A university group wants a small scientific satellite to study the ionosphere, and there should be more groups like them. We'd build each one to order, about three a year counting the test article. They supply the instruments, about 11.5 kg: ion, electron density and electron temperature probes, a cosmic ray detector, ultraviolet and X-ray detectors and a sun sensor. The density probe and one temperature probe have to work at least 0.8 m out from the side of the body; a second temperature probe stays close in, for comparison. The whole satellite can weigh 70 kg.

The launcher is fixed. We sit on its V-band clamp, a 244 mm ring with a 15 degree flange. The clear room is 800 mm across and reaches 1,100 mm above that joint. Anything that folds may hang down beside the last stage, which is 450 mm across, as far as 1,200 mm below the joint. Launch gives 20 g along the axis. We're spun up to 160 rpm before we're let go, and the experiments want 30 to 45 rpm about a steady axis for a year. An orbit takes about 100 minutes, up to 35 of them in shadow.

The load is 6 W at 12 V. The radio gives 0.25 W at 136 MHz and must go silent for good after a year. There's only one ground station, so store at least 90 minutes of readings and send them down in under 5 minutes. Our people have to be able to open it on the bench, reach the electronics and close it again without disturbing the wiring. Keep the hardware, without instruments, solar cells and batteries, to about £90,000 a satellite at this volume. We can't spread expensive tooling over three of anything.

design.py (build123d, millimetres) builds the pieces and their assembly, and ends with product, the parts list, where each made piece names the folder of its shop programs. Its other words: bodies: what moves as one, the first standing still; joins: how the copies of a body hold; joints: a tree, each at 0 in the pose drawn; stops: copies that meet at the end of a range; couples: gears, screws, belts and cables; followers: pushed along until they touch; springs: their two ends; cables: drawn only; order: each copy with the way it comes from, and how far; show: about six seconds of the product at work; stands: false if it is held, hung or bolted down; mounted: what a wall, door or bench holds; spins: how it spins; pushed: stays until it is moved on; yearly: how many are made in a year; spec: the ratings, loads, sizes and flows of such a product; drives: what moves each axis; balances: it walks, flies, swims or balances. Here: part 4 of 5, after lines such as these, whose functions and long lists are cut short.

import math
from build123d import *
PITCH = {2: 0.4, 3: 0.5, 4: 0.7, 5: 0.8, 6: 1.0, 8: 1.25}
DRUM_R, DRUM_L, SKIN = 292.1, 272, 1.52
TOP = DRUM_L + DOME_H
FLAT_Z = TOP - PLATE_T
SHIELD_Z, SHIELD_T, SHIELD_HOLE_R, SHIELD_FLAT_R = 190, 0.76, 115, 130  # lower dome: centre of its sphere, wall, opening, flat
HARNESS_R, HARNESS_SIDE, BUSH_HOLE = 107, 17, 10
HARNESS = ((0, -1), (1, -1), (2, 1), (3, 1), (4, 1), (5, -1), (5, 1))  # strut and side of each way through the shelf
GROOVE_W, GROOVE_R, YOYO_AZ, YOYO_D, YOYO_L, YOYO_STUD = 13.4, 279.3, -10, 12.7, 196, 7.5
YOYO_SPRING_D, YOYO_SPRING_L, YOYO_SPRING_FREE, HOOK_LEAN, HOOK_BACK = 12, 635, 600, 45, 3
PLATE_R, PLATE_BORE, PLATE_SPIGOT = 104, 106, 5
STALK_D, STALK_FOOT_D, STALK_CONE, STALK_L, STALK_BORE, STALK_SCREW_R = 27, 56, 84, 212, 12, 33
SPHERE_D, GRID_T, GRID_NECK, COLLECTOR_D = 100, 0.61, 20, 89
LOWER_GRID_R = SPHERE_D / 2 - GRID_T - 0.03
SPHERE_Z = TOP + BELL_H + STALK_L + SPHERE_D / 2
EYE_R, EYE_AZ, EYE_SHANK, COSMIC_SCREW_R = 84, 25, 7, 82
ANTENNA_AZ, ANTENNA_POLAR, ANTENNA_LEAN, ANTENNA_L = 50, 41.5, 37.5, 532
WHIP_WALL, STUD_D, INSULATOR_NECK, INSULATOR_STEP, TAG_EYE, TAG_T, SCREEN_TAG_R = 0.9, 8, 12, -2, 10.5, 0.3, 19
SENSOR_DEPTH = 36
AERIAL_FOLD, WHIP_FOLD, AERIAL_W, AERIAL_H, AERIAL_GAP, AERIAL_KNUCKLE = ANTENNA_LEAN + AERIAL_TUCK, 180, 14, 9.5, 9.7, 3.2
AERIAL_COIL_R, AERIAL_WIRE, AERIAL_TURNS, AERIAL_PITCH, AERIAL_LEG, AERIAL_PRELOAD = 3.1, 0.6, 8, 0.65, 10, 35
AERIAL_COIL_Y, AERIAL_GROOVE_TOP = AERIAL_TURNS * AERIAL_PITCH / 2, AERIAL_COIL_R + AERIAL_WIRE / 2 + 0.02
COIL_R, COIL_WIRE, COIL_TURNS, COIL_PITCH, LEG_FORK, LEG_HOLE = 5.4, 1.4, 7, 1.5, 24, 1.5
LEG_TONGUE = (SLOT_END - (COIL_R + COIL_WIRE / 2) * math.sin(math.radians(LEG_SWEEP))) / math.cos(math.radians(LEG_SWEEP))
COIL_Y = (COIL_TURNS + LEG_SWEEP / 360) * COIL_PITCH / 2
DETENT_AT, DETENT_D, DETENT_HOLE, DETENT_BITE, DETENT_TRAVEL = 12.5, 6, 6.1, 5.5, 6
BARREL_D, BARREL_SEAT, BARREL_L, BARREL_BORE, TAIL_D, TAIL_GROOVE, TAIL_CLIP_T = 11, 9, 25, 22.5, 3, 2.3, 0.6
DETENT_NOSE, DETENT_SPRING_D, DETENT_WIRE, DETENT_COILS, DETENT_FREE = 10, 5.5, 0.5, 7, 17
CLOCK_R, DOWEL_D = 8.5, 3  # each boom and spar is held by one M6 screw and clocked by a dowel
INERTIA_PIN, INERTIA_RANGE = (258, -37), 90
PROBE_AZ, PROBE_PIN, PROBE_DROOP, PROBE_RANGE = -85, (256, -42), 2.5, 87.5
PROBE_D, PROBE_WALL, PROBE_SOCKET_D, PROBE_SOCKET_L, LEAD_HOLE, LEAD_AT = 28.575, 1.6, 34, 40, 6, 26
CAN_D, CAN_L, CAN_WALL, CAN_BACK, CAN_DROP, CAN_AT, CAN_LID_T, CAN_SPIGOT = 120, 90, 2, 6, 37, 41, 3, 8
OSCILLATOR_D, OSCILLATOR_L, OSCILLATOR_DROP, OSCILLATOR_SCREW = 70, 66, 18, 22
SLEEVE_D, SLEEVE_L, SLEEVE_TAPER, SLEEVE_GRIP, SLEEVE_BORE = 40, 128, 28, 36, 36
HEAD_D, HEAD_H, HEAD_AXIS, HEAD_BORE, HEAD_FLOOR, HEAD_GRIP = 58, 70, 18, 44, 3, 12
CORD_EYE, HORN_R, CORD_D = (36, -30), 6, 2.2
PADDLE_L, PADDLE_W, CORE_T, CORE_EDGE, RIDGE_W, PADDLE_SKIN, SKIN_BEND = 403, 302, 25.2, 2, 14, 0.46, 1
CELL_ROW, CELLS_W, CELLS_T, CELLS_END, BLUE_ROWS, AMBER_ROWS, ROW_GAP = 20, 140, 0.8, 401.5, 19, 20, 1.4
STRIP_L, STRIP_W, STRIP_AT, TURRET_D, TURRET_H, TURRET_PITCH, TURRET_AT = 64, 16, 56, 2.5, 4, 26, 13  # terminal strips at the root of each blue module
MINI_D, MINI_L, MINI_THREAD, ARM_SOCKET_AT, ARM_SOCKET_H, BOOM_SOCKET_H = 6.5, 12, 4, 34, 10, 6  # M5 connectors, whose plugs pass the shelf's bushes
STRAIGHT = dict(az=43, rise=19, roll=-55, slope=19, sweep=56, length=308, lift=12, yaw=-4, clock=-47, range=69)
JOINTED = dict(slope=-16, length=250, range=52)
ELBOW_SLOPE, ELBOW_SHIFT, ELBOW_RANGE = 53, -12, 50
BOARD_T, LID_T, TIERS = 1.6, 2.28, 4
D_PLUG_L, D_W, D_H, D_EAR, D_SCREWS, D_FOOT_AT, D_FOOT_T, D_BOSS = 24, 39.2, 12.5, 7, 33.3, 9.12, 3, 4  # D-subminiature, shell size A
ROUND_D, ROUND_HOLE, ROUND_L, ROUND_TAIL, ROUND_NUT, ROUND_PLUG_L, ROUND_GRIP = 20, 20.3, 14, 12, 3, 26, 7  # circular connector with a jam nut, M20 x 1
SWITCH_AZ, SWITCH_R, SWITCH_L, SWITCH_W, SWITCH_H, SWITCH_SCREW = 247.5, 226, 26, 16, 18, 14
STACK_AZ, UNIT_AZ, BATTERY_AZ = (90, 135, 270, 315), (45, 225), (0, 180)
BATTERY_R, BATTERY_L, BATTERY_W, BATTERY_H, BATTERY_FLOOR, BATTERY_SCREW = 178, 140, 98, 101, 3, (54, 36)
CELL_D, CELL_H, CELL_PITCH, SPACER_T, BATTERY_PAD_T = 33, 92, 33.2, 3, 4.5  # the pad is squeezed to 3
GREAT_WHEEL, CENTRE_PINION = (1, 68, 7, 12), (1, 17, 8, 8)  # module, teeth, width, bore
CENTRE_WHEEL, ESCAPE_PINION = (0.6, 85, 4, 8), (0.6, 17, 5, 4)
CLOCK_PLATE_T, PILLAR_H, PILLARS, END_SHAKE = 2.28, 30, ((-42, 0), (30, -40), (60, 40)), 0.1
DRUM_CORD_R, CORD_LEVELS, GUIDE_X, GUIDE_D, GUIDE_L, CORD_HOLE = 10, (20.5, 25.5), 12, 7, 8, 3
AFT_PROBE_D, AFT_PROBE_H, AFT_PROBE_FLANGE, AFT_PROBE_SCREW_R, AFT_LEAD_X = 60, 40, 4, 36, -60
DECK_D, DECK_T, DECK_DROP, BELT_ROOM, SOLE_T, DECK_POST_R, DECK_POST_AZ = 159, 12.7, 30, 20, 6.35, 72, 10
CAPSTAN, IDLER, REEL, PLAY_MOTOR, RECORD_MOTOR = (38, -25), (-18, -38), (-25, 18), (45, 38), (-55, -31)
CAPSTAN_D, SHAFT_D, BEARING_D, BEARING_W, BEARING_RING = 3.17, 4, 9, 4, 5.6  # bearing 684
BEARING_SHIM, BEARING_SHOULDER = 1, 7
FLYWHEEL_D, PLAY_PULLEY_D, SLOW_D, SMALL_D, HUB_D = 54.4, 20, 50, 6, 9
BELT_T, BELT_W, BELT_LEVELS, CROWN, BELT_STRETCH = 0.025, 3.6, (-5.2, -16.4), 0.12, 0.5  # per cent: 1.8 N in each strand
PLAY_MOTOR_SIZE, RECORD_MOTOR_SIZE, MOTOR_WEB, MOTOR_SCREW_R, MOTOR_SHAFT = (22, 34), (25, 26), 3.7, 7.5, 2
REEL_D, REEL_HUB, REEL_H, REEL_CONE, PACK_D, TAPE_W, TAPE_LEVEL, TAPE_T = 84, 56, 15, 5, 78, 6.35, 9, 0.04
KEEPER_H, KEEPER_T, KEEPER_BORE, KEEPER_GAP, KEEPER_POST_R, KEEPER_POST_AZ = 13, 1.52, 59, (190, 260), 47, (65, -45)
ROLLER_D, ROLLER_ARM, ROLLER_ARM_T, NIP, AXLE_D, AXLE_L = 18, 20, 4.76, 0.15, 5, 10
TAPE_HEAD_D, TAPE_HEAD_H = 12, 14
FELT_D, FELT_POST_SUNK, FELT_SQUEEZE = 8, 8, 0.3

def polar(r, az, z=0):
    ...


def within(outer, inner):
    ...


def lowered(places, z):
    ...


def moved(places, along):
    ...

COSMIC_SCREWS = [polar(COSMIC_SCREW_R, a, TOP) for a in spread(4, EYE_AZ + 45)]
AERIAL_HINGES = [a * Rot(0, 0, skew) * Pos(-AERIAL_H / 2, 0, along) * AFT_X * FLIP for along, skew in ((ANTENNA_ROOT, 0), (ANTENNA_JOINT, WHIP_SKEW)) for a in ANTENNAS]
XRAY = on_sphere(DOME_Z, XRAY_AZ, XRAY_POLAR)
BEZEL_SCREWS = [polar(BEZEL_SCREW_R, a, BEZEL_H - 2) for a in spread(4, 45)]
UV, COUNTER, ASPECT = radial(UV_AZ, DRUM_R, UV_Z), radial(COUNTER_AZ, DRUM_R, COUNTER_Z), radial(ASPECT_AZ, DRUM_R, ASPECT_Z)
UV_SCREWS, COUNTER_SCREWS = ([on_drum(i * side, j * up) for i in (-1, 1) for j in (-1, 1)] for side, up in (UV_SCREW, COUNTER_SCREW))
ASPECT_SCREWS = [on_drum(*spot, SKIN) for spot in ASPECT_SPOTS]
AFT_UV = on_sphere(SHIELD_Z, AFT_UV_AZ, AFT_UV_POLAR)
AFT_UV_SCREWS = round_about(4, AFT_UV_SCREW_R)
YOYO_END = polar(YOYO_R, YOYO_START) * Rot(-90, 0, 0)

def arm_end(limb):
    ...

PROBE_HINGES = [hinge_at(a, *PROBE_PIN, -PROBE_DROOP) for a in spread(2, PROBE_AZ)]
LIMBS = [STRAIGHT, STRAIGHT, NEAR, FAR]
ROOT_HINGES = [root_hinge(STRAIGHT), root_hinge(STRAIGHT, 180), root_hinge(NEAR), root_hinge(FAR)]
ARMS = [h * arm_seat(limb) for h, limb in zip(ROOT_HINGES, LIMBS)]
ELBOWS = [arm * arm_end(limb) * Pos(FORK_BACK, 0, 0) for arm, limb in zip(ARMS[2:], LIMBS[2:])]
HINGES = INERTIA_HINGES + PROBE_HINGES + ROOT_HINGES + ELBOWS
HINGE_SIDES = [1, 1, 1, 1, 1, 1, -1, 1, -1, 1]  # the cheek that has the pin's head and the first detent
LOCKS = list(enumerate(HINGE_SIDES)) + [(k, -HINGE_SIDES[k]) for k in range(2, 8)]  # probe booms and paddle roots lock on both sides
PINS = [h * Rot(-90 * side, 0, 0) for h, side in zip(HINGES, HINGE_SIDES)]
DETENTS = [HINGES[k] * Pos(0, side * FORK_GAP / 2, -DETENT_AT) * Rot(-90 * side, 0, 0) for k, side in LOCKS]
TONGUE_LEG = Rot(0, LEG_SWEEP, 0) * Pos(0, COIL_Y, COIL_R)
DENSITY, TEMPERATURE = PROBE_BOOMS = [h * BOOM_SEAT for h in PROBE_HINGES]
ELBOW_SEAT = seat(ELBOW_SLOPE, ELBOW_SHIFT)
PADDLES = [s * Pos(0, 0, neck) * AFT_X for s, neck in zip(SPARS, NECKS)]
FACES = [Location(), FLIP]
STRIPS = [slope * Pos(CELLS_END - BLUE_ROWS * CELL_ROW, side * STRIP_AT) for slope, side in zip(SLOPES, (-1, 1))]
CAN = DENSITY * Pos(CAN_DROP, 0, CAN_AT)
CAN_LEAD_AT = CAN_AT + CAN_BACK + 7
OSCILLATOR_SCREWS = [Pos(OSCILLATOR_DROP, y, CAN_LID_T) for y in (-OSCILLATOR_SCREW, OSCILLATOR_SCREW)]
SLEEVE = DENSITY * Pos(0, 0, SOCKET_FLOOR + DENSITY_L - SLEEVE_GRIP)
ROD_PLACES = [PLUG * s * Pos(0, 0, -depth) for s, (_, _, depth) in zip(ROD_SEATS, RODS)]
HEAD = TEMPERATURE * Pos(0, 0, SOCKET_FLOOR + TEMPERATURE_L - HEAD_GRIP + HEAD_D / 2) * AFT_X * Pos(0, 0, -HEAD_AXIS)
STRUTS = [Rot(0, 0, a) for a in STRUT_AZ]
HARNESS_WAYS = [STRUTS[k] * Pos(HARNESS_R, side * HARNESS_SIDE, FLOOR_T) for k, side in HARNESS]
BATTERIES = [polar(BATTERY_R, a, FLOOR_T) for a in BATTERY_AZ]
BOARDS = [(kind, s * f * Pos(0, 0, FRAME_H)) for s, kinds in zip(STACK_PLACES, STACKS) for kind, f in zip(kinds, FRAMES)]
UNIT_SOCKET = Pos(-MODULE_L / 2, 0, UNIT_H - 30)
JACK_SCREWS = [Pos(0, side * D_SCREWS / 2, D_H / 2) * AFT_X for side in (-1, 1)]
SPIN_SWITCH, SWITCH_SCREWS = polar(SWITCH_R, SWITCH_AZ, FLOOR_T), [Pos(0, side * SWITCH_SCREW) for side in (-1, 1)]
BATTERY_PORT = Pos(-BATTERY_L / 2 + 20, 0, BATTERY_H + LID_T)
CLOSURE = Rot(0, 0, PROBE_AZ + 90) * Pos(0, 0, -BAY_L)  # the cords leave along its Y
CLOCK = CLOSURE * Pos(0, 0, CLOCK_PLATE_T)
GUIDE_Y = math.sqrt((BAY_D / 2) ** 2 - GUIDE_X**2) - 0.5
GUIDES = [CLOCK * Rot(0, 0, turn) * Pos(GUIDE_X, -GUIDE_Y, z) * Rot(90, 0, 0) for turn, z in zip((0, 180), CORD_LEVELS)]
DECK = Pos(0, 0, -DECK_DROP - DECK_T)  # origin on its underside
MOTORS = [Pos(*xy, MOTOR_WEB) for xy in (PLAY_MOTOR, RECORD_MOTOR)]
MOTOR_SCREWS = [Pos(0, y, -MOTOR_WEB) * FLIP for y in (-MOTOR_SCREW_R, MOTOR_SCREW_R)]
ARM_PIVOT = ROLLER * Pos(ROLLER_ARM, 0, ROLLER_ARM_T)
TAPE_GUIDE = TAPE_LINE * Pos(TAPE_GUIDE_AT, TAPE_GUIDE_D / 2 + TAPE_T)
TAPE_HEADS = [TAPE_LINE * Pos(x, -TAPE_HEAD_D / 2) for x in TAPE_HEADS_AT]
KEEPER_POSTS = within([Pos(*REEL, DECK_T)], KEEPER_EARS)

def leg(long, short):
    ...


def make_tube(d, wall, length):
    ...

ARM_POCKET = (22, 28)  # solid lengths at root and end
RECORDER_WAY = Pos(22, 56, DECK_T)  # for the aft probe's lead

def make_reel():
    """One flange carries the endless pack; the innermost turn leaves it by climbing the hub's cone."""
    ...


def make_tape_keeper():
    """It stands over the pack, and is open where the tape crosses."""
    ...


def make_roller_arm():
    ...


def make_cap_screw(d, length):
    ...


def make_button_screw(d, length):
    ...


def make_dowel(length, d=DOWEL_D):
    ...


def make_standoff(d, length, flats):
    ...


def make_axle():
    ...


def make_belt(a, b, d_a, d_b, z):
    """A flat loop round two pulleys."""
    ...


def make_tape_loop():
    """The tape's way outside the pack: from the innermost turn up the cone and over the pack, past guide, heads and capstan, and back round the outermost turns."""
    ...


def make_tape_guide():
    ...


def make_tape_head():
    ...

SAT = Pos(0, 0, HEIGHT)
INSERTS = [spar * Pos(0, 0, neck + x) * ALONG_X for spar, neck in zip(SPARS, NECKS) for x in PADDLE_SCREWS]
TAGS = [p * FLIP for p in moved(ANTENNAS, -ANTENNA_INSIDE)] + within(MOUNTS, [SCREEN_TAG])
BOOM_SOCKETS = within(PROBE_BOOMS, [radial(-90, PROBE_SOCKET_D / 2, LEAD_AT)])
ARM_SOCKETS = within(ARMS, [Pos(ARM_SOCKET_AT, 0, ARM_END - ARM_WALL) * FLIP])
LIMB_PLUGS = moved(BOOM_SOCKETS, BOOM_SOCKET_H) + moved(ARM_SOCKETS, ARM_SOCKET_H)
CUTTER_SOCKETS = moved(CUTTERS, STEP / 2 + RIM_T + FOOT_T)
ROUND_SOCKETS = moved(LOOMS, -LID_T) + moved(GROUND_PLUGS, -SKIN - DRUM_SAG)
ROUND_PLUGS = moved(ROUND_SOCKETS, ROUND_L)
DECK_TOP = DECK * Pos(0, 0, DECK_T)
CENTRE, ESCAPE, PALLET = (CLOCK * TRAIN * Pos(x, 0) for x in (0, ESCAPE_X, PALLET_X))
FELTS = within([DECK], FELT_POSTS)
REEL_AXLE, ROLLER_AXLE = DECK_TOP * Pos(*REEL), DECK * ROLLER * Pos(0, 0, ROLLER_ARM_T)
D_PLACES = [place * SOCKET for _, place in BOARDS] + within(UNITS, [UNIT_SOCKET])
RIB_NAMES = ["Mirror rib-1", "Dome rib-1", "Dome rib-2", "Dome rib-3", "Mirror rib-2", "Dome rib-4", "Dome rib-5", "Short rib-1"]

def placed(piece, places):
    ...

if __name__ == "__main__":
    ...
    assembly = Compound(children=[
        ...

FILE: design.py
        SAT * DECK * make_belt(CAPSTAN, PLAY_MOTOR, FLYWHEEL_D, PLAY_PULLEY_D, BELT_LEVELS[0]),  # Playback belt-1
        SAT * DECK * make_belt(IDLER, RECORD_MOTOR, SLOW_D, SMALL_D, BELT_LEVELS[0]),  # Record belt-1
        SAT * DECK * make_belt(CAPSTAN, IDLER, SLOW_D, SMALL_D, BELT_LEVELS[1]),  # Slow belt-1
        SAT * REEL_AXLE * make_reel(),  # Reel-1
        SAT * REEL_AXLE * Pos(0, 0, 2 * (BEARING_SHIM + BEARING_W)) * make_cap_screw(4, 20),  # Reel screw-1
        SAT * REEL_AXLE * Pos(0, 0, TAPE_LEVEL - TAPE_W / 2) * make_tube(PACK_D, (PACK_D - REEL_HUB) / 2, TAPE_W),  # Tape-1
        SAT * DECK_TOP * make_tape_loop(),  # Tape loop-1
        SAT * DECK * TAPE_GUIDE * make_tape_guide(),  # Tape guide-1
        *placed(make_standoff(3, KEEPER_H, 5.5), within([DECK], KEEPER_POSTS)),  # Keeper post
        SAT * REEL_AXLE * Pos(0, 0, KEEPER_H) * make_tape_keeper(),  # Tape keeper-1
        *placed(make_button_screw(3, 6), moved(within([DECK], KEEPER_POSTS), KEEPER_H + KEEPER_T)),  # Keeper screw
        SAT * ROLLER_AXLE * make_axle(),  # Axle-1
        SAT * DECK * ARM_PIVOT * make_roller_arm(),  # Roller arm-1
        SAT * DECK * ARM_PIVOT * make_cap_screw(4, 12),  # Roller arm screw-1

        SAT * ROLLER_AXLE * Pos(0, 0, 0.1) * make_tube(ROLLER_D, (ROLLER_D - AXLE_D - 0.1) / 2, AXLE_L - 0.2),  # Pinch roller-1
        *placed(make_tape_head(), within([DECK], TAPE_HEADS)),  # Tape head
        *placed(make_dowel(22), moved(FELTS, -FELT_POST_SUNK)),  # Pad post
        *placed(make_tube(FELT_D, (FELT_D - DOWEL_D) / 2, 8), moved(FELTS, TAPE_LEVEL - 4)),  # Pressure pad
    ])


# ---- The product

UP, DOWN = [0, 0, 1], [0, 0, -1]
AL, AL_SHEET, AL_STRONG, STAINLESS, BRASS = "aluminium 6061-T6", "aluminium 5052-H32", "aluminium 7075-T6", "stainless steel 303", "brass C360"


def point(place, *offset):
    return [round(v, 3) for v in (SAT * place * Pos(*(offset or (0, 0, 0)))).position]


def way(place, *local):
    return [round(v, 5) for v in (place * Pos(*(local or UP))).position - place.position]


def copies(name, count, first=1):
    return [f"{name}-{first + k}" for k in range(count)]


def made(material, finish, *names):
    return {name: {"folder": name.lower().replace("-", "").replace(" ", "_"), "material": material, "finish": finish} for name in names}


def bought(what, *names, **facts):
    return {name: {"bought": what, **facts} for name in names}


def threads(places, d, depth, start=0, male=False, pitch=None):
    return [{"male": male, "d": d, "pitch": pitch or PITCH[d], "from": list((p * Pos(0, 0, -start)).position), "to": list((p * Pos(0, 0, -depth)).position)} for p in places]


def standoff(d, length, flats, grams):
    return dict(bought=f"male-female hexagon standoff M{d} x {length} + {2 * d}, {flats} across flats, brass", material="brass", finish="brass", grams=grams,
                threads=threads([Location()], d, 2 * d, 1.5 * PITCH[d], male=True) + threads([Pos(0, 0, length)], d, 2 * d))


def unit(what, grams, finish="aluminium", **facts):
    return dict(bought=what, grams=grams, material="aluminium", finish=finish, **facts)


def connector(what, grams, thread=None):
    return dict(bought=what, grams=grams, material="brass, nickel-plated", finish="nickel", **({"threads": thread} if thread else {}))


ROUND_THREAD = threads([Location()], ROUND_D, ROUND_GRIP, pitch=1)


PLAYBACK = "shielded DC motor with vacuum brushes and a tachometer of 8 pulses a turn, 22 x 34, 9 V 0.75 W, 5000 rpm"
RECORD = "two-phase hysteresis motor, 25 x 26, 12 V 137.5 Hz 0.3 W, 4125 rpm"
SOLAR = "silicon solar cell module {} x {}, glass covers, 15 V 4 W"
PIECES = {
    **made(AL, "aluminium", "Shelf", "Base", "De-spin housing", "Separation ring", "Closure plate", "Lower flange", "Upper flange", "Hat", "Antenna mount", "Antenna rod", "Antenna whip",
           "Ferrule", "Mirror", "Bezel", "Inertia socket", "Probe head", "Long spar", "Short spar", "Spar insert", "Battery case", "Frame", "Deck", "Sole plate", "Reel", "Playback pulley"),
    **made(AL, "gold", "Dome ring", "Instrument plate", "Oscillator can", "Can lid", "Probe socket"),
    **made(AL, "chrome", "Stalk"),
    **made(AL, "light grey paint", "Density tube", "Temperature tube", "End sleeve"),
    **made(AL_STRONG, "aluminium", "Probe strut", "Paddle strut", "Near strut", "Far strut", "Spar flange", "Idler"),
    **made(AL_STRONG, "aluminium", "Shelf fork", "Fork", "Inertia tongue", "Probe tongue", "Paddle tongue", "Arm tongue", "Elbow tongue"),
    **made(AL_STRONG, "gold", "Paddle arm", "Near arm", "Far arm"),
    **made(AL_SHEET, "gold", "Drum", "Upper dome", "Lower dome", "Long foil", "Short foil"),
    **made(AL_SHEET, "chrome", "Bell"),
    **made(AL_SHEET, "aluminium", "Counter cap", "Detector ring", "Aspect plate", "Paddle skin", "Battery lid", "Stack lid"),
    **made("brass C260", "chrome", "Lower grid", "Upper grid", "Electrode hoop"),
    **made("brass C260", "brass", "Escapement plate"),
    **made(BRASS, "chrome", "Electrode rod"),
    **made(BRASS, "brass", "Great wheel", "Centre wheel", "Pallet", "Flywheel", "Slow pulley", "Record pulley", "Balance weight", "Trim weight"),
    **made(STAINLESS, "stainless steel", "Tip weight", "Cord pulley", "Centre arbor", "Arbor", "Centre pinion", "Escape pinion", "Escape wheel", "Capstan"),
    **made("stainless steel 420", "stainless steel", "Hinge pin", "Detent"),
    **made("phosphor bronze", "chrome", "Detent barrel"),
    **made("stainless steel 304", "stainless steel", "Yo-yo weight", "Mirror post", "Roller arm", "Detent spring"),
    **made("stainless spring steel 301", "stainless steel", "Hinge spring"),
    **made("phenolic laminate", "#c48f4e plastic", "Inertia tube", "Dome rib", "Mirror rib", "Battery spacer"),
    **made("phenolic laminate", "#26241f plastic", "Electrode plug"),
    **made("phenolic laminate", "#e6e2d6 plastic", "Insulator"),
    **made("acetal (POM)", "white plastic", "Cord guide"),
    **made("PA12", "#3a2f28 plastic", "Paddle core"),
    **made("foam", "grey plastic", "Battery pad"),
    **made(AL, "aluminium", "Antenna foot", "Rod tongue", "Whip tongue"),
    **made(AL_SHEET, "aluminium", "Strut shim", "Tape keeper"),
    **made("phenolic laminate", "#e6e2d6 plastic", "Grid bush"),
    **made("phenolic laminate", "#c48f4e plastic", "Short rib"),
    **made("stainless spring steel 301", "stainless steel", "Aerial spring"),
    **made(BRASS, "brass", "Small balance weight"),
    **made("FR4", "green plastic", *dict.fromkeys(f"{kind} board" for kind, _ in BOARDS)),
    # Every screw goes in with thread-locking compound
    **bought("ISO4762 M2x6", "Motor screw"),
    **bought("ISO4762 M3x8", "Aft probe screw"),
    **bought("ISO4762 M3x10", "Base screw", "Socket screw"),
    **bought("ISO4762 M3x12", "Jack screw"),
    **bought("ISO4762 M4x12", "Closure screw", "Roller arm screw"),
    **bought("ISO4762 M4x16", "Flange screw"),
    **bought("ISO4762 M4x20", "Reel screw"),
    **bought("ISO4762 M4x40", "Trim screw"),
    **bought("ISO4762 M5x12", "Unit screw"),
    **bought("ISO4762 M5x16", "Strut screw"),
    **bought("ISO4762 M5x30", "Balance screw"),
    **bought("ISO4762 M5x110", "Battery bolt"),
    **bought("ISO4762 M5x120", "Stack bolt"),
    **bought("ISO4762 M6x16 12.9", "Fork screw", "Limb screw"),
    **bought("ISO4762 M8x30 12.9", "Arm screw"),
    **bought("ISO7380 M3x5", "Lower dome screw"),
    **bought("ISO7380 M3x6", "Aft UV screw", "Tag screw", "Pillar screw", "Keeper screw"),
    **bought("ISO7380 M3x8", "Aspect screw", "Dome screw", "Bell screw", "Boom screw"),
    **bought("ISO7380 M3x12", "Bezel screw"),
    **bought("ISO7380 M3x25", "Release screw"),
    **bought("ISO7380 M4x6", "Drum screw"),
    **bought("ISO7380 M4x8", "Deck screw"),
    **bought("ISO7380 M4x10", "Hat screw", "Paddle screw"),
    **bought("ISO7380 M4x12", "Joint screw", "Sole screw"),
    **bought("ISO7380 M4x16", "Cosmic ray screw"),
    **bought("ISO7380 M4x20", "Oscillator screw"),
    **bought("ISO10642 M4x10", "Separation screw"),
    **bought("ISO10642 M5x16", "Shelf screw"),
    **bought("ISO4032 M3", "Stalk nut"),
    **bought("ISO2338 3x10", "Clocking dowel", "Ring dowel"),
    **bought("ISO2338 3x14", "Aerial pin"),
    **bought("ISO2338 3x22", "Spar pin", "Pad post"),
    **bought("ISO2338 3x24", "Boom pin"),
    **bought("ISO2338 5x28", "Yo-yo hook"),
    **bought("hardened dowel pin 5 m6 x 16, steel, ISO 8734", "Arm dowel", material="hardened steel, 60 HRC", finish="ground steel", grams=2.47),
    **bought("solder tag M3, straight", "Solder tag", material="brass, tinned", finish="tinned", grams=0.105),
    **bought("felt ring 8 x 3 x 8", "Pressure pad", material="felt", finish="white plastic", grams=0.1),
    **bought("DIN6799 6", "Pin clip"),
    **bought("DIN6799 2.3", "Detent clip"),
    **bought("BEARING 684", "Bearing outer", "Bearing inner"),
    **bought("inner-ring spacer for a ball bearing, 4 x 5.6 x 1, stainless", "Bearing shim", material="stainless steel", finish="stainless steel", grams=0.09),
    **bought("tape guide post with two flanges, 6 across, M3 stud, stainless", "Tape guide", material="stainless steel", finish="stainless steel", grams=4.2, threads=threads([Location()], 3, 6, male=True)),
    **bought("eye bolt M5, stainless A2", "Lifting eye", material="stainless steel", finish="stainless steel", grams=15, threads=threads([Location()], 5, EYE_SHANK, male=True)),
    **bought("shoulder screw 5 x 10, M4, 12.9", "Axle", material="steel", finish="blackened steel", grams=4, threads=threads([Location()], 4, 7, male=True)),
    **bought(f"close-wound extension spring, 1.59 stainless wire AM-355, drawn and aged to 2600 MPa, 12 x {YOYO_SPRING_FREE} free, preset at 220 N, then initial tension 18 N, "
             "with a screwed-in eye and M5 stud", "Yo-yo spring", material="stainless steel",
             finish="stainless steel", grams=205, threads=threads([YOYO_END], 5, YOYO_STUD, male=True)),
    **bought("wrap spring clutch of 0.3 square wire, 9 bore x 5.2", "Clutch spring", material="stainless steel", finish="stainless steel", grams=0.4),
    **bought(SOLAR.format(BLUE_ROWS * CELL_ROW, CELLS_W), "Blue cells", material="glass", finish="#4b5068 plastic", grams=105),
    **bought(SOLAR.format(AMBER_ROWS * CELL_ROW, CELLS_W), "Amber cells", material="glass", finish="#dba650 plastic", grams=110),
    **bought(f"terminal strip of epoxy glass with three turret pins, {STRIP_L} x {STRIP_W}", "Terminal strip", material="FR4", finish="#d9b28c plastic", grams=2),
    **bought("D-subminiature socket with screw feet, 15 ways, gold-plated", "D socket", material="brass", finish="gold", grams=12, threads=threads(JACK_SCREWS, 3, 6)),
    **bought("D-subminiature plug with hood and removable crimp contacts, 15 ways, gold-plated", "D plug", material="zinc", finish="zinc steel", grams=21),
    "Round socket": connector("circular jam-nut socket, M20 x 1, keyed, 19 ways for power or coaxial contacts", 24, threads([Pos(0, 0, ROUND_L)], ROUND_D, ROUND_L, male=True, pitch=1)),
    "Jam nut": connector("jam nut M20 x 1, 24 across flats", 4.7, threads([Pos(0, 0, ROUND_NUT)], ROUND_D, ROUND_NUT, pitch=1)),
    "Loom plug": connector("circular cable plug, M20 x 1, keyed, 19 ways for power or coaxial contacts", 30, ROUND_THREAD),
    "Turn-on plug": connector("circular link plug, M20 x 1, keyed, 19 ways, that closes both battery leads", 30, ROUND_THREAD),
    "Arming plug": connector("circular link plug, M20 x 1, keyed, 19 ways, that closes both leads of each cutter", 30, ROUND_THREAD),
    "Limb plug": connector("miniature circular plug, M5 x 0.5, keyed, 4 ways, 1 A", 2, threads([Location()], 5, MINI_THREAD, male=True, pitch=0.5)),
    "Boom socket": connector("miniature circular socket, M5 x 0.5, keyed, 4 ways, 1 A, for a 6 hole", 1.6, threads([Pos(0, 0, BOOM_SOCKET_H)], 5, MINI_THREAD + 1, pitch=0.5)),
    "Arm socket": connector("miniature circular socket, M5 x 0.5, keyed, 4 ways, 1 A, with a side lead", 2.5, threads([Pos(0, 0, ARM_SOCKET_H)], 5, MINI_THREAD + 1, pitch=0.5)),
    "Cutter socket": connector("coaxial firing socket for a 4 plug, 2 A, for a 6 hole", 1.6),
    "Spin switch": unit("sealed acceleration switch, closes at 4 g, 26 x 40 x 18, 28 V 0.5 A", 30),
    **bought("endless recording tape, 6.35 wide: the length between the innermost and the outermost turn", "Tape loop", material="PET", finish="#5b3a1e plastic", grams=0.1, flexible=True),
    **bought(f"polyester film belt, seamless, {BELT_W} x {BELT_T}, {BELT_STRETCH} % shorter than its way round the pulleys", "Playback belt", "Record belt", "Slow belt", material="PET",
             finish="#b8862f plastic", grams=0.03, flexible=True),
    **bought("endless loop of lubricated recording tape, 6.35 x 61 m", "Tape", material="PET", finish="#5b3a1e plastic", grams=20),
    **bought("FKM rubber pinch roller 18 x 10 on a PTFE-lined bush", "Pinch roller", material="rubber", finish="black rubber", grams=5),
    **bought(f"nylon cable bush for a {LEAD_HOLE} hole, {DECK_T} long", "Deck bush", material="nylon", finish="white plastic", grams=0.2),
    **bought(f"nylon cable bush for a {BUSH_HOLE} hole", "Cable bush", material="nylon", finish="white plastic", grams=0.2),
    "Pillar": standoff(3, PILLAR_H, 5.5, 6.68),
    "Keeper post": standoff(3, KEEPER_H, 5.5, 2.9),
    "Deck post": standoff(4, DECK_DROP, 7, 10.82),
    "Sole post": standoff(4, BELT_ROOM, 7, 7.21),
    "Tape head": unit("magnetic tape head, 12 x 14", 9, "stainless steel", threads=threads([Location()], 3, 6, male=True)),
    "Playback motor": unit(PLAYBACK, 66, "stainless steel", threads=threads(moved(MOTOR_SCREWS, -MOTOR_WEB), 2, 4)),
    "Playback rotor": unit(PLAYBACK, 0.5, "stainless steel"),
    "Record motor": unit(RECORD, 60, "stainless steel", threads=threads(moved(MOTOR_SCREWS, -MOTOR_WEB), 2, 4)),
    "Record rotor": unit(RECORD, 0.5, "stainless steel"),
    "Cutter": unit("pyrotechnic guillotine bolt cutter, 9.5 x 25, plain 3.4 bore, coaxial plug, 12 V 1 A", 12, "stainless steel"),
    "Battery": unit("sealed nickel-cadmium battery, ten F cells in a shrink sleeve with a 5 A fuse and two 10 k thermistors, 12 V 7 Ah", 2300, "grey plastic"),
    "Experiment unit": unit("potted electronics of the ion, temperature and solar experiments, 12 V 1 W", 3200, "gold", threads=threads(within([UNIT_SOCKET], JACK_SCREWS), 3, 6)),
    "Cosmic ray unit": unit("Cherenkov cosmic ray detector with photomultiplier and Geiger tube, 12 V 0.4 W", 2400, threads=threads(lowered(COSMIC_SCREWS, TOP), 4, 9)),
    "Ion collector": unit("ion mass probe collector, a thin shell 89 across on an insulating stem that also leads the grid's bias through", 90, "chrome"),
    "Oscillator": unit("electron density oscillator, 10 MHz, 12 V 0.5 W", 900, threads=threads(moved(OSCILLATOR_SCREWS, -CAN_LID_T - CAN_SPIGOT), 4, 11)),
    "Boom probe": unit("electron temperature probe with guard ring, 44 across", 110, "chrome"),
    "Aft probe": unit("electron temperature probe with guard ring, flanged, 60 across", 300, "chrome"),
    "UV detector": unit("Lyman-alpha ultraviolet detector with saddle flange", 350, "#3a3630 paint", threads=threads(UV_SCREWS, 4, 7.5, SKIN)),
    "Aft UV detector": unit("Lyman-alpha ultraviolet detector, 46 across", 110, "#3a3630 paint", threads=threads(AFT_UV_SCREWS, 3, 11, SHIELD_T)),
    "Side counter": unit("X-ray proportional counter with saddle flange", 450, threads=threads(COUNTER_SCREWS, 4, 7.5, SKIN)),
    "X-ray counter": unit("X-ray proportional counter, 76 across", 300, "#3a3630 paint", threads=threads(BEZEL_SCREWS, 3, 15, 6)),
    "Aspect sensor": unit("solar aspect sensor with two pinholes", 150, "black paint", threads=threads(ASPECT_SCREWS, 3, 11, 2 * SKIN)),
}

FORKS = copies("Shelf fork", 2) + copies("Fork", 8)
TONGUES = [name for kind in ("Inertia", "Probe", "Paddle", "Arm", "Elbow") for name in copies(f"{kind} tongue", 2)]
LINKS = ["inertia boom 1", "inertia boom 2", "density boom", "temperature boom", "paddle 1", "paddle 2", "near arm", "far arm", "paddle 3", "paddle 4"]
CARRIERS = ["body"] * 8 + LINKS[6:8]
RANGES = [r for r in (INERTIA_RANGE, PROBE_RANGE, STRAIGHT["range"], JOINTED["range"], ELBOW_RANGE) for _ in range(2)]
ARM_NAMES = [*copies("Paddle arm", 2), "Near arm-1", "Far arm-1"]
FOIL_NAMES = copies("Long foil", 2) + copies("Short foil", 2)
SPAR_NAMES = copies("Long spar", 2) + copies("Short spar", 2)
CELL_NAMES = copies("Blue cells", 8) + copies("Amber cells", 8)
STRUT_NAMES = [*copies("Probe strut", 2), *copies("Paddle strut", 2), "Near strut-1", "Far strut-1"]
AERIAL_FORKS, AERIAL_TONGUES = copies("Antenna foot", 4) + copies("Ferrule", 4), copies("Rod tongue", 4) + copies("Whip tongue", 4)
AERIAL_LINKS = [f"{part} {k + 1}" for part in ("aerial", "whip") for k in range(4)]
AERIAL_CARRIERS, AERIAL_RANGES = ["body"] * 4 + AERIAL_LINKS[:4], [AERIAL_FOLD] * 4 + [WHIP_FOLD] * 4
BOARD_NAMES = [f"{kind} board-{[name for name, _ in BOARDS[:k + 1]].count(kind)}" for k, (kind, _) in enumerate(BOARDS)]


def locks_of(k):
    return [j for j, (hinge, _) in enumerate(LOCKS) if hinge == k]


def arm_copies(k):
    return [ARM_NAMES[k], FOIL_NAMES[k], f"Arm screw-{k + 1}", *copies("Arm dowel", 2, 2 * k + 1), f"Arm socket-{k + 1}", f"Limb plug-{k + 3}"]


def paddle_copies(k):
    return [f"Spar flange-{k + 1}", f"Limb screw-{k + 5}", f"Clocking dowel-{k + 5}", SPAR_NAMES[k], f"Spar pin-{k + 1}", *copies("Spar insert", 3, 3 * k + 1), f"Paddle core-{k + 1}",
            *copies("Paddle skin", 2, 2 * k + 1), *CELL_NAMES[4 * k:4 * k + 4], *copies("Paddle screw", 6, 6 * k + 1), *copies("Terminal strip", 4 * (k < 2), 4 * k + 1)]


def elbow_copies(k):
    return [FORKS[k], *copies("Fork screw", 2, 2 * k - 3), *(f"{name}-{k + 1}" for name in ("Hinge pin", "Pin clip", "Hinge spring", "Detent barrel", "Detent spring"))]


def boom_root(k, socket):
    return [TONGUES[k], socket, f"Limb screw-{k + 1}", f"Clocking dowel-{k + 1}"]


BODIES = {
    "body": ["Shelf-1"],
    **{LINKS[k]: boom_root(k, f"Inertia socket-{k + 1}") + [f"Inertia tube-{k + 1}", f"Tip weight-{k + 1}", *copies("Boom pin", 3, 3 * k + 1)] for k in (0, 1)},
    "density boom": boom_root(2, "Probe socket-1") + ["Density tube-1", "Boom socket-1", "Limb plug-1", "Cable bush-4", "Oscillator can-1", "Can lid-1", "Oscillator-1", "End sleeve-1", "Electrode plug-1",
                                                      *copies("Oscillator screw", 2), *copies("Boom screw", 8), *copies("Electrode rod", 2), *copies("Electrode hoop", 2)],
    "temperature boom": boom_root(3, "Probe socket-2") + ["Temperature tube-1", "Boom socket-2", "Limb plug-2", "Probe head-1", "Boom probe-1"],
    **{LINKS[4 + k]: [TONGUES[4 + k], *arm_copies(k), *paddle_copies(k)] for k in (0, 1)},
    **{LINKS[4 + k]: [TONGUES[4 + k], *arm_copies(k), *elbow_copies(6 + k)] for k in (2, 3)},
    **{LINKS[6 + k]: [TONGUES[6 + k], *paddle_copies(k)] for k in (2, 3)},
    **{f"detent {j + 1}": [f"Detent-{j + 1}", f"Detent clip-{j + 1}"] for j in range(len(LOCKS))},
    **{f"aerial {k}": [f"Rod tongue-{k}", f"Antenna rod-{k}", f"Ferrule-{k}", f"Aerial pin-{k + 4}", f"Aerial spring-{k + 4}"] for k in range(1, 5)},
    **{f"whip {k}": [f"Whip tongue-{k}", f"Antenna whip-{k}"] for k in range(1, 5)},
    "cord pulley": ["Cord pulley-1", "Great wheel-1"],
    "centre wheel": ["Centre arbor-1", "Centre pinion-1", "Centre wheel-1"],
    "escape wheel": ["Arbor-1", "Escape pinion-1", "Escape wheel-1"],
    "pallet": ["Arbor-2", "Pallet-1"],
    "capstan": ["Capstan-1", "Flywheel-1", "Clutch spring-1", *copies("Bearing inner", 2), "Bearing inner-5", "Bearing shim-1"],
    "slow pulley": ["Slow pulley-1", "Bearing outer-5"],
    "idler": ["Idler-1", *copies("Bearing inner", 2, 3)],
    "playback rotor": ["Playback rotor-1", "Playback pulley-1"],
    "record rotor": ["Record rotor-1", "Record pulley-1"],
    "reel": ["Reel-1", "Tape-1", *copies("Bearing outer", 2, 6)],
    "pinch roller": ["Pinch roller-1"],
}

JOINS = [
    *[[f"Detent barrel-{j + 1}", FORKS[k], "press"] for j, (k, _) in enumerate(LOCKS)],
    *[[f"Clocking dowel-{k + 1}", name, "press"] for k, name in enumerate(TONGUES[:4] + ARM_NAMES[:2] + TONGUES[8:])],
    *[join for k in range(8) for join in ([f"Arm dowel-{k + 1}", TONGUES[4 + k // 2], "press"], [f"Terminal strip-{k + 1}", f"Paddle skin-{k // 2 + 1}", "glue"])],
    *[[f"Spar insert-{k + 1}", SPAR_NAMES[k // 3], "glue"] for k in range(len(INSERTS))],
    *[join for k in (1, 2) for join in (
        [f"Inertia tube-{k}", f"Inertia socket-{k}", "glue"], [f"Tip weight-{k}", f"Inertia tube-{k}", "glue"], [f"Boom pin-{3 * k - 2}", f"Inertia socket-{k}", "press"],
        *[[name, f"Tip weight-{k}", "press"] for name in copies("Boom pin", 2, 3 * k - 1)], [f"Electrode rod-{k}", "Electrode plug-1", "glue"], [f"Electrode hoop-{k}", f"Electrode rod-{k}", "solder"],
        [f"Mirror post-{k}", f"Mirror rib-{k}", "glue"], [f"Mirror-{k}", f"Mirror post-{k}", "glue"], [f"Cord guide-{k}", "Base-1", "press"], [f"Yo-yo hook-{k}", "De-spin housing-1", "press"],
        [f"Pad post-{k}", "Deck-1", "press"], [f"Pressure pad-{k}", f"Pad post-{k}", "press"], [f"Battery pad-{k}", f"Battery lid-{k}", "glue"], [f"Cable bush-{k}", f"Battery lid-{k}", "glue"],
        [f"Boom socket-{k}", f"Probe socket-{k}", "glue"], [f"Cutter socket-{k}", "Lower flange-1", "glue"])],
    ["Density tube-1", "Probe socket-1", "glue"], ["Temperature tube-1", "Probe socket-2", "glue"], ["Oscillator can-1", "Density tube-1", "glue"], ["End sleeve-1", "Density tube-1", "glue"],
    ["Probe head-1", "Temperature tube-1", "glue"], ["Boom probe-1", "Probe head-1", "glue"],
    *[join for k in range(4) for join in (
        [SPAR_NAMES[k], f"Spar flange-{k + 1}", "glue"], [f"Spar pin-{k + 1}", f"Spar flange-{k + 1}", "press"], [FOIL_NAMES[k], ARM_NAMES[k], "glue"],
        [f"Arm socket-{k + 1}", ARM_NAMES[k], "glue"], [f"Insulator-{k + 1}", f"Antenna mount-{k + 1}", "glue"], [f"Antenna foot-{k + 1}", f"Insulator-{k + 1}", "glue"],
        [f"Antenna rod-{k + 1}", f"Rod tongue-{k + 1}", "glue"], [f"Ferrule-{k + 1}", f"Antenna rod-{k + 1}", "glue"], [f"Antenna whip-{k + 1}", f"Whip tongue-{k + 1}", "glue"])],
    *[[f"Aerial pin-{k + 1}", name, "press"] for k, name in enumerate(AERIAL_FORKS)],
    ["Lower flange-1", "Drum-1", "glue"], ["Upper flange-1", "Drum-1", "glue"], ["Ring dowel-1", "Upper flange-1", "press"],
    *[[f"Paddle skin-{k + 1}", f"Paddle core-{k // 2 + 1}", "glue"] for k in range(8)],
    *[[name, f"Paddle skin-{k // 2 + 1}", "glue"] for k, name in enumerate(CELL_NAMES)],
    *[[name, "Upper dome-1", "glue"] for name in (*RIB_NAMES, "Hat-1")],
    *[[f"Cable bush-{k}", name, "glue"] for k, name in enumerate(["Closure plate-1", "Density tube-1"] + ["Shelf-1"] * (len(HARNESS) + 1), 3)],
    ["Deck bush-1", "Deck-1", "glue"], ["Deck bush-2", "Sole plate-1", "glue"], ["Detector ring-1", "Drum-1", "glue"], ["Counter cap-1", "Side counter-1", "glue"],
    ["Grid bush-1", "Stalk-1", "glue"], ["Lower grid-1", "Grid bush-1", "glue"], ["Upper grid-1", "Lower grid-1", "solder"], ["Ion collector-1", "Stalk-1", "glue"],
    *[[f"D socket-{k + 1}", name, "solder"] for k, name in enumerate(BOARD_NAMES)],
    ["Great wheel-1", "Cord pulley-1", "press"], ["Centre pinion-1", "Centre arbor-1", "press"], ["Centre wheel-1", "Centre arbor-1", "press"],
    ["Escape pinion-1", "Arbor-1", "press"], ["Escape wheel-1", "Arbor-1", "press"], ["Pallet-1", "Arbor-2", "press"],
    ["Flywheel-1", "Capstan-1", "press"], ["Clutch spring-1", "Flywheel-1", "press"], ["Playback pulley-1", "Playback rotor-1", "glue"], ["Record pulley-1", "Record rotor-1", "glue"],
    *[[f"Bearing outer-{k + 1}", name, "press"] for k, name in enumerate(("Deck-1", "Sole plate-1") * 2 + ("Slow pulley-1", "Reel-1", "Reel-1"))],
    *[[f"Bearing inner-{k + 1}", name, "press"] for k, name in enumerate(("Capstan-1", "Capstan-1", "Idler-1", "Idler-1", "Capstan-1"))],
    ["Tape-1", "Reel-1", "linked"],
]


def spindle(name, place, **more):
    return {"name": name, "type": "hinge", "on": "body", "moves": name, "at": point(place), "axis": UP, **more}


def released(*hinges):
    return {f"detent {j + 1}": DETENT_TRAVEL for k in hinges for j in locks_of(k)}


JOINTS = [
    *[{"name": name, "type": "hinge", "on": CARRIERS[k], "moves": name, "at": point(HINGES[k]), "axis": way(HINGES[k], 0, 1, 0), "range": [0, RANGES[k]],
       "after": released(2, 3) if k in (2, 3) else released(k), "holds_by": [f"Detent-{k + 1}", TONGUES[k]]} for k, name in enumerate(LINKS)],
    *[{"name": f"detent {j + 1}", "type": "slide", "on": CARRIERS[k], "moves": f"detent {j + 1}", "at": point(DETENTS[j]), "axis": way(DETENTS[j]), "range": [0, DETENT_TRAVEL]}
      for j, (k, _) in enumerate(LOCKS)],
    *[{"name": name, "type": "hinge", "on": AERIAL_CARRIERS[k], "moves": name, "at": point(AERIAL_HINGES[k]), "axis": way(AERIAL_HINGES[k], 0, 1, 0), "range": [0, AERIAL_RANGES[k]]}
      for k, name in enumerate(AERIAL_LINKS)],
    spindle("cord pulley", CLOCK), spindle("centre wheel", CENTRE), spindle("escape wheel", ESCAPE), spindle("pallet", PALLET, range=[-5, 5]),
    spindle("capstan", DECK * Pos(*CAPSTAN)), spindle("slow pulley", DECK * Pos(*CAPSTAN, -15)), spindle("idler", DECK * Pos(*IDLER)),
    spindle("playback rotor", DECK * MOTORS[0]), spindle("record rotor", DECK * MOTORS[1]), spindle("reel", REEL_AXLE), spindle("pinch roller", ROLLER_AXLE),
]

STOPS = [
    *[{"joint": name, "at": at, "between": [TONGUES[k], FORKS[k]]} for k, name in enumerate(LINKS) for at in (0, RANGES[k])],
    *[{"joint": name, "at": at, "between": [AERIAL_TONGUES[k], AERIAL_FORKS[k]]} for k, name in enumerate(AERIAL_LINKS) for at in (0, AERIAL_RANGES[k])],
    *[{"joint": f"detent {j}", "at": at, "between": [f"{name}-{j}", f"Detent barrel-{j}"]} for j in range(1, len(LOCKS) + 1) for at, name in ((0, "Detent clip"), (DETENT_TRAVEL, "Detent"))],
]

SPRINGS = [
    *[{"copy": f"Hinge spring-{k + 1}", "from": [CARRIERS[k], point(h, -LEG_FORK, -COIL_Y, COIL_R)], "to": [LINKS[k], point(h * TONGUE_LEG, LEG_TONGUE, 0, 0)]} for k, h in enumerate(HINGES)],
    *[{"copy": f"Aerial spring-{k + 1}", "from": [AERIAL_CARRIERS[k], point(h, -AERIAL_LEG, -AERIAL_COIL_Y, AERIAL_COIL_R)], "to": [AERIAL_LINKS[k], point(h, AERIAL_LEG, AERIAL_COIL_Y, AERIAL_COIL_R)]}
      for k, h in enumerate(AERIAL_HINGES)],
    *[{"copy": f"Detent spring-{j + 1}", "from": [CARRIERS[k], point(DETENTS[j], 0, 0, BARREL_BORE)], "to": [f"detent {j + 1}", point(DETENTS[j], 0, 0, DETENT_NOSE)]} for j, (k, _) in enumerate(LOCKS)],
]

CORD_OPEN, CORD_FOLDED = (math.dist(point(GUIDES[0], 0, 0, GUIDE_L), point(PROBE_HINGES[0] * Rot(0, fold, 0), CORD_EYE[0], GUIDE_X, CORD_EYE[1])) for fold in (0, PROBE_RANGE))
CORD_TURN = round(math.degrees((CORD_OPEN - CORD_FOLDED) / DRUM_CORD_R) / PROBE_RANGE, 1)  # the mean of a ratio that varies along the swing
COUPLES = [
    {"follows": "cord pulley", "drive": "density boom", "cable": True, "ratio": CORD_TURN},
    {"follows": "temperature boom", "drive": "cord pulley", "cable": True, "ratio": 1 / CORD_TURN},
    {"follows": "centre wheel", "drive": "cord pulley", "ratio": -GREAT_WHEEL[1] / CENTRE_PINION[1], "between": ["Centre pinion-1", "Great wheel-1"]},
    {"follows": "escape wheel", "drive": "centre wheel", "ratio": -CENTRE_WHEEL[1] / ESCAPE_PINION[1], "between": ["Escape pinion-1", "Centre wheel-1"]},
    {"follows": "playback rotor", "drive": "capstan", "between": ["Playback pulley-1", "Flywheel-1"], "belt": "Playback belt-1"},
    {"follows": "idler", "drive": "slow pulley", "between": ["Idler-1", "Slow pulley-1"], "belt": "Slow belt-1"},
    {"follows": "record rotor", "drive": "idler", "between": ["Record pulley-1", "Idler-1"], "belt": "Record belt-1"},
    {"follows": "pinch roller", "drive": "capstan", "between": ["Pinch roller-1", "Capstan-1"], "friction": True},
    {"follows": "reel", "drive": "pinch roller", "between": ["Tape-1", "Pinch roller-1"], "belt": "Tape loop-1"},
]

PLAY_RATIO, RECORD_RATIO = FLYWHEEL_D / PLAY_PULLEY_D, (SLOW_D / SMALL_D) ** 2
DRIVES = [
    {"joint": "capstan", "by": ["Playback motor-1", "Playback rotor-1"], "rated": 0.00071 * PLAY_RATIO, "peak": 0.002 * PLAY_RATIO, "speed": 5000 * 6 / PLAY_RATIO},
    {"joint": "slow pulley", "by": ["Record motor-1", "Record rotor-1"], "rated": 0.00018 * RECORD_RATIO, "peak": 0.0002 * RECORD_RATIO, "speed": 4125 * 6 / RECORD_RATIO},
]


def via(place, at, along, body="body"):
    length = math.hypot(*along)
    return [body, point(place, *at), way(place, *(v / length for v in along))]


def back(*stops):
    return [[body, at, [-v for v in along]] for body, at, along in stops[::-1]]


def cable(d, finish, *stops):
    return {"d": d, "finish": finish, "through": list(stops)}


def plug(name, side=0):
    """The last stretch of a lead, into the hood of the plug on a board or a unit."""
    place = D_PLACES[(BOARD_NAMES + copies("Experiment unit", 2)).index(name)]
    return via(place, (-D_PLUG_L, side, D_H / 2), (1, 0, 0))


def loom_socket(k, x=0, y=0):
    """The last stretch of a lead, into the tail of a round socket."""
    return via(ROUND_SOCKETS[k], (x, y, -ROUND_TAIL), UP)


def loom_plug(k, x=0, y=0):
    """Over a stack's lid and into the back of the plug at which its loom parts."""
    return [via(ROUND_PLUGS[k], (x - 30, y, 75), (1, 0, 0)), via(ROUND_PLUGS[k], (x, y, ROUND_PLUG_L - ROUND_GRIP), DOWN)]


def service_loop(k, side):
    """A dome lead crosses the drum and comes back, so that the dome lifts far enough to reach its plug."""
    return [via(Rot(0, 0, STACK_AZ[k]), (-40, side, 235), (0, 0, -1)), via(Rot(0, 0, STACK_AZ[k]), (120, side, 205), (1, 0, 0))]


def inward(az, r, z, along=(-1, 0, 0)):
    return via(Rot(0, 0, az), (r, 0, z), along)


def through_shelf(k):
    """Along a strut, up through the shelf and in toward the axis."""
    hole = HARNESS_WAYS[k]
    return [via(hole, (26, 0, -36), (-1, 0, 0.2)), via(hole, (0, 0, -2), UP), via(hole, (-22, 0, 16), (-1, 0, 0)), via(hole, (-60, 0, 28), (-1, 0, 1))]


def through_centre(az):
    return [via(polar(2.8, az), (0, 0, 0), UP), via(polar(8, az), (0, 0, 40), UP)]


def terminal(k, face, wing, pin):
    """A turret of a blue module's strip, counted from the ridge; an amber module has its tab in the same place."""
    return PADDLES[k] * FACES[face] * STRIPS[wing] * Pos(-TURRET_AT, (2 * wing - 1) * (pin - 1) * TURRET_PITCH, TURRET_H if k < 2 else CELLS_T + 1.5)


def paddle_lead(k, face, board):
    limb, arm, link, outer = LIMBS[k], ARMS[k], LINKS[4 + k], LINKS[4 + k if k < 2 else 6 + k]
    last = limb["length"] - ARM_POCKET[1]
    stops = [via(terminal(k, face < 0, face > 0, 0), (0, 0, 0), (-1, 0, 0), outer)]
    if k < 2:
        stops += [via(arm * arm_end(limb), (3, 0, -28), (-1, 0, 0), link)]
    else:
        free = -HINGE_SIDES[6 + k]  # the elbow's cheek without a detent, which is the inner one when folded
        stops += [via(ELBOWS[k - 2] * ELBOW_SEAT, (3, 30 * free, 0), (-1, 0, 0), outer), via(ELBOWS[k - 2], (-22, 24 * free, -26), (-1, -0.3 * free, -0.1), link)]
    stops += [via(arm, (last - 9, 0, 0), (-1, 0, 1), link), via(arm, (last - 45, 0, 14), (-1, 0, 0), link), via(ARM_SOCKETS[k], (6, 0, 3), (-1, 0, 0), link)]
    loop = [via(LIMB_PLUGS[2 + k], (0, 0, MINI_L), UP, link), via(ROOT_HINGES[k], (-20, math.copysign(26, limb["sweep"]), -25 if k > 1 else -23), (-1, -0.005 * limb["sweep"], 0 if k > 1 else 0.3))]
    side = HARNESS[2 + k][1]
    loop += [via(STRUTS[2 + k], (220, 20 * side, -100), (-1, (0.3 if k < 2 else 0) * side, 0.7)), via(STRUTS[2 + k], (190, 22 * side, -72), (-1, 0, 0.8))]
    return [cable(3, "red plastic", *stops), cable(3, "white plastic", *loop, *through_shelf(2 + k), plug(board, 5))]


def boom_lead(k, first, board):
    link = LINKS[2 + k]
    loop = [via(LIMB_PLUGS[k], (0, 0, MINI_L), UP, link), via(PROBE_BOOMS[k], (0, -44, 8), DOWN, link), via(PROBE_HINGES[k], (-22, -25, 10), (-1, 0, 0))]
    return [cable(2.5, "white plastic", *first, via(BOOM_SOCKETS[k], (0, 0, -4.6), UP, link)), cable(2.5, "white plastic", *loop, *through_shelf(k), plug(board, 9))]


def aerial_lead(k):
    """A coaxial lead: its core goes to the tag on the aerial's foot, and its screen to the tag on the mount."""
    az, parting = ANTENNA_AZ + 90 * k, via(TAGS[k], (TAG_EYE, 0, 14), UP)
    return [cable(2.5, "brown plastic", via(TAGS[k], (TAG_EYE, 0, TAG_T), UP), parting, inward(az, 120, 270, (-1, 0, -0.2)), *service_loop(3, 4 * k - 6), *loom_plug(3, 0, 3 * k - 4.5)),
            cable(1, "tinned", via(TAGS[4 + k], (TAG_EYE, 0, TAG_T), UP), parting),
            cable(2.5, "brown plastic", *back(loom_socket(3, 0, 3 * k - 4.5)), plug("Phasing board-1", 3 * k))]


def drum_lead(place, depth, k, y, *stops):
    return cable(2, "white plastic", via(place, depth, DOWN), *stops, *loom_plug(k, 0, y))


def around(r, z, *azimuths):
    """Along the drum's wall, over the equipment."""
    return [via(Rot(0, 0, az), (r, 0, z), (0, math.copysign(1, azimuths[-1] - azimuths[0]), 0)) for az in azimuths]


def cord(k):
    """A doubled nylon cord, from the pulley's groove through its guide to the horn of a probe boom's tongue."""
    guide = GUIDES[k]
    return cable(CORD_D, "white plastic", via(guide, (DRUM_CORD_R - GUIDE_X, 0, -GUIDE_Y), UP, "cord pulley"), via(guide, (0, 0, GUIDE_L / 2), UP), via(guide, (0, 1, GUIDE_L + 16), (0, 0.1, 1)),
                 via(PROBE_HINGES[k], (CORD_EYE[0] - HORN_R - 0.5, 10, CORD_EYE[1]), (1, 0, 0.1), LINKS[2 + k]))

def jumpers(k):
    """A paddle's four cell modules are in parallel: over the ridge on each face, and round the root from face to face."""
    link = LINKS[4 + k if k < 2 else 6 + k]
    over = [[via(terminal(k, face, wing, 0), (0, 0, 0), (0, 1, 0), link) for wing in (0, 1)] for face in (0, 1)]
    root = [via(terminal(k, 0, 0, 2), (0, 0, 0), (-1, 0, 0), link), via(PADDLES[k], (-9, -RIDGE_W / 2 - STRIP_AT - TURRET_PITCH, 0), DOWN, link), via(terminal(k, 1, 1, 2), (0, 0, 0), (1, 0, 0), link)]
    return [cable(1, "red plastic", *stops) for stops in (*over, root)]


def tabs(k):
    """Both tabs of each blue module are soldered to turrets of its strip."""
    turrets = [terminal(k, face, wing, pin) for face in (0, 1) for wing in (0, 1) for pin in (0, 2)]
    return [cable(0.8, "tinned", via(p, (0, 0, 0), (1, 0, 0), LINKS[4 + k]), via(p, (TURRET_AT + 2, 0, CELLS_T + 0.4 - TURRET_H), (1, 0, 0), LINKS[4 + k])) for p in turrets]


def electrode_lead(k):
    side, link = (-2.5, -0.5)[k], LINKS[2]
    return cable(2, "brown plastic", via(ROD_PLACES[k], (0, 0, 0), DOWN, link), via(ROD_PLACES[k], (0, 0, (-18, -23)[k]), DOWN, link), via(SLEEVE, (0, side, SLEEVE_GRIP), DOWN, link),
                 via(DENSITY, (0, side, CAN_LEAD_AT + 16), DOWN, link), via(DENSITY, (13, side, CAN_LEAD_AT), (1, 0, 0), link),
                 via(CAN, (-9, side, CAN_L - CAN_SPIGOT - OSCILLATOR_L - 1), (1, 0, 0.3), link))


#   Solar rail: each paddle gives 15 V, 0.55 A at most, to its own power board, which stops the charge at 14.3 V, and sooner when the pack is warm.
#   Battery rail: two packs of 12 V, 7 Ah, each with a 5 A fuse inside. Both leads pass the turn-on plug; each feeds two power boards, through 2 A fuses.
#   Bus: 11 to 14 V, 0.5 A in all, from plug to plug through the four stacks and on to the two experiment units; it is cut off under 11 V.
#   Keep rail: the batteries through diodes, for the programmers and cutters alone.
#   8 V rail: 40 mA, regulated on the encoder board, for the commutators and the head board. The recorder and receiver boards have their own regulators.
#   Ground is bonded to the frames by the screws of the D sockets, and to the dome by the screens of the aerial leads.
# Loads
#   Record motor (two phases, 12 V, 25 mA): two bridges on the recorder board. Playback motor (9 V, 83 mA) and its tachometer: the speed loop on the same board.
#   Two cutters (1 A): one pulse of 0.1 s from either programmer board, 13 minutes after the launcher's spin-up has closed the spin switch (126 rpm).
#     Both leads of each pass the arming plug, which goes in last; until then a plug that shorts the cutters takes its place, and the timers are held.
#   Erase head and signal head: the head board, which erases and records, or reads and sends the tape to the radio in place of the live tone.
#   Playback: 238 s, started by two tones from the ground through the receiver board.
#   Four aerials: one radio board, 0.25 W at 136 MHz, through the phasing board, a quarter period apart.
#   Probes, counters and the aspect sensor: the experiment units. These, the oscillator, the cosmic ray unit and the power boards feed four commutators.
#   Telemetry: the encoder steps through their 32 channels; the first three are wired to its frame mark, to ground and to its 5 V reference.
# Looms: the drum's and the dome's part at the round plugs on the stacks, and each limb's at a small plug by its hinge.
# There are no brakes or fans. Drawing the turn-on plug stops everything, and its socket takes the charger; either programmer silences the radio after a year.
BUS = [BOARD_NAMES[k:k + TIERS] for k in range(0, len(BOARD_NAMES), TIERS)]
BUS = BUS[0] + BUS[1][::-1] + BUS[2] + BUS[3][::-1]
ION_WAY = Rot(0, 0, EYE_AZ) * Pos(0, 0, FLAT_Z - PLATE_SPIGOT)
CABLES = [
    *[lead for k, (face, board) in enumerate(((-1, 1), (-1, 3), (-1, 2), (-1, 4))) for lead in paddle_lead(k, face, f"Power board-{board}")],
    *[cable(3, "red plastic", via(place * BATTERY_PORT, (0, 0, BATTERY_FLOOR + SPACER_T + CELL_H - BATTERY_H - LID_T), UP), via(place * BATTERY_PORT, (0, 0, 2), UP), via(place * BATTERY_PORT, (-22, 0, 22), (-1, 0, 0)),
            loom_socket(0, 0, 8 * k - 4)) for k, place in enumerate(BATTERIES)],
    *[cable(3, "red plastic", *back(loom_socket(0, 4, 6 * k - 3)), plug(f"Power board-{2 * k + 1}", 1)) for k in range(2)],
    *[cable(4, finish, via(ROUND_SOCKETS[4 + k], (0, 0, -ROUND_TAIL), DOWN), *loom_plug(0, 0, 5 * k - 2.5)) for k, finish in enumerate(("red plastic", "yellow plastic"))],
    *[cable(2, "yellow plastic", via(place, (0, 0, BOOM_SOCKET_H), UP), via(place, (-8, 0, 65), (-0.3, 0, 1)), via(place, (-70, 0, 102), (-1, 0, 0)), via(place, (-190, 0, 102), (-1, 0, 0)),
            loom_socket(0, -4, 6 * k - 3)) for k, place in enumerate(CUTTER_SOCKETS)],
    cable(3, "yellow plastic", *back(loom_socket(0)), plug("Programmer board-1", 5)),
    cable(2, "yellow plastic", via(SPIN_SWITCH, (0, 0, SWITCH_H), UP), inward(SWITCH_AZ, 180, 125), inward(SWITCH_AZ, 70, 125), plug("Programmer board-2", 5)),
    *[cable(3, "grey plastic", *back(plug(a, -9 if k % 2 else -5)), plug(b, -9 if k % 2 else -5)) for k, (a, b) in enumerate(zip(BUS, BUS[1:]))],
    cable(3, "grey plastic", *back(plug("Experiment unit-1", -9)), plug("Commutator board-2", 7)),
    cable(3, "grey plastic", *back(plug("Experiment unit-2", -9)), plug("Commutator board-3", 7)),
    *[lead for k in range(4) for lead in aerial_lead(k)],
    *[cable(2.5, "brown plastic", *back(plug("Phasing board-1", -1)), plug(name, 10)) for name in ("Radio board-1", "Receiver board-1")],
    *boom_lead(0, [via(CAN, (-9, 2, CAN_L - CAN_SPIGOT - OSCILLATOR_L - 1.3), (-1, 0, -0.3), LINKS[2]), via(DENSITY, (13, 2, CAN_LEAD_AT), (-1, 0, 0), LINKS[2]),
                   via(DENSITY, (0, 0, 40), DOWN, LINKS[2])], "Commutator board-4"),
    *boom_lead(1, [via(HEAD, (0, 0, HEAD_H - 24), DOWN, LINKS[3]), via(HEAD, (-24, 0, HEAD_AXIS), (-1, 0, 0), LINKS[3]), via(TEMPERATURE, (0, 0, 44), DOWN, LINKS[3])], "Experiment unit-1"),
    electrode_lead(0), electrode_lead(1), *[jumper for k in range(4) for jumper in jumpers(k)], *tabs(0), *tabs(1),
    drum_lead(UV, (0, 0, -SENSOR_DEPTH), 1, -4, *around(225, 215, 30, 70, 110)),
    drum_lead(ASPECT, (0, 0, -SENSOR_DEPTH), 1, 0, *around(225, 222, -10, 30, 70, 110)),
    drum_lead(COUNTER, (-24, 0, -SENSOR_DEPTH), 1, 4, *around(225, 170, 180, 155)),
    *[cable(3, "white plastic", *back(loom_socket(1, 0, 6 * k - 3)), plug(f"Experiment unit-{k + 1}", -4)) for k in range(2)],
    cable(2, "white plastic", via(XRAY, (0, 0, -SENSOR_DEPTH), DOWN), *service_loop(2, -5), *loom_plug(2, 0, -4)),
    cable(3, "white plastic", via(ION_WAY, (-30, 0, -86), DOWN), *service_loop(2, 0), *loom_plug(2)),
    cable(2, "white plastic", via(Pos(0, 0, SPHERE_Z), (0, 0, -72), DOWN), via(ION_WAY, (0, 0, 104), DOWN), via(ION_WAY, (12, 0, 92), (1, 0, -0.25)), via(ION_WAY, (36, 0, 79), (1, 0, -1)),
          via(ION_WAY, (50, 0, 44), DOWN), via(ION_WAY, (42, 0, 4), DOWN), via(ION_WAY, (42, 0, -90), DOWN), *service_loop(2, 5), *loom_plug(2, 0, 4)),
    cable(0.8, "white plastic", via(Pos(0, 0, SPHERE_Z), (STALK_BORE / 2, 0, -45), (1, 0, 0)), via(Pos(0, 0, SPHERE_Z), (12, 0, -leg(LOWER_GRID_R - GRID_T, 12)), (0.5, 0, -1))),  # bias of the grid
    cable(3, "white plastic", *back(loom_socket(2, 0, -3)), plug("Experiment unit-1", 0)),
    cable(3, "white plastic", *back(loom_socket(2, 0, 3)), plug("Commutator board-4", 4)),
    cable(2, "white plastic", via(AFT_UV, (0, 0, -SENSOR_DEPTH), DOWN), *through_shelf(6), plug("Experiment unit-2", 4)),
    cable(2, "white plastic", via(CLOSURE, (-AFT_PROBE_D / 2, 0, -28), (-1, 0, 0)), via(CLOSURE, (AFT_LEAD_X, 0, -2), UP), via(CLOSURE, (-38, 42, 30), (1, 1, 0.4)), via(CLOSURE, (5, 58, 38), (1, 0, 0)),
          via(DECK * RECORDER_WAY, (0, 0, -DECK_T - BELT_ROOM - SOLE_T), UP), via(DECK * RECORDER_WAY, (0, 0, 2), UP), via(DECK_TOP, (8, 24, 22), (-0.3, -1, 0)), *through_centre(90), plug("Experiment unit-2", 9)),
    cable(2, "red plastic", via(DECK * MOTORS[0] * Rot(0, 0, 215), (PLAY_MOTOR_SIZE[0] / 2, 0, 32), (1, 0, 0)), *through_centre(18), plug("Recorder board-1", 6)),
    cable(2, "red plastic", via(DECK * MOTORS[1], (0, 0, RECORD_MOTOR_SIZE[1]), (0.8, 0.5, 1)), via(DECK_TOP, (-22, -12, 24), (1, 0.5, 0)), *through_centre(162), plug("Recorder board-1", 3)),
    *[cable(1.5, "grey plastic", via(DECK * place, (0, 0, TAPE_HEAD_H), (0, 1, 1)), *through_centre(234 + 72 * k), plug("Head board-1", 3 + 4 * k)) for k, place in enumerate(TAPE_HEADS)],
    cord(0), cord(1),
]


def put(names, direction=None, travel=30, **more):
    step = {"put": [names] if isinstance(names, str) else names, **more}
    return {**step, "from": direction, "travel": travel} if direction else step


def drive(name, places, first=1, travel=25):
    """Steps for fasteners; those that go in the same way share a step."""
    steps = {}
    for k, place in enumerate(places):
        steps.setdefault(tuple(way(place)), []).append(f"{name}-{first + k}")
    return [put(names, list(direction), travel) for direction, names in steps.items()]


def aside(name, steps, direction, travel):
    return [{"group": name, "steps": steps}, put(f"@{name}", direction, travel)]


def hinge_steps(k):
    hinge, pin = HINGES[k], PINS[k]
    return [put(f"Hinge spring-{k + 1}", way(hinge, 1, 0, 0), 50), put(TONGUES[k], way(hinge, 1, 0, 0), 50), put(f"Hinge pin-{k + 1}", way(pin), 44), put(f"Pin clip-{k + 1}", way(pin, 1, 0, 0), 14)]
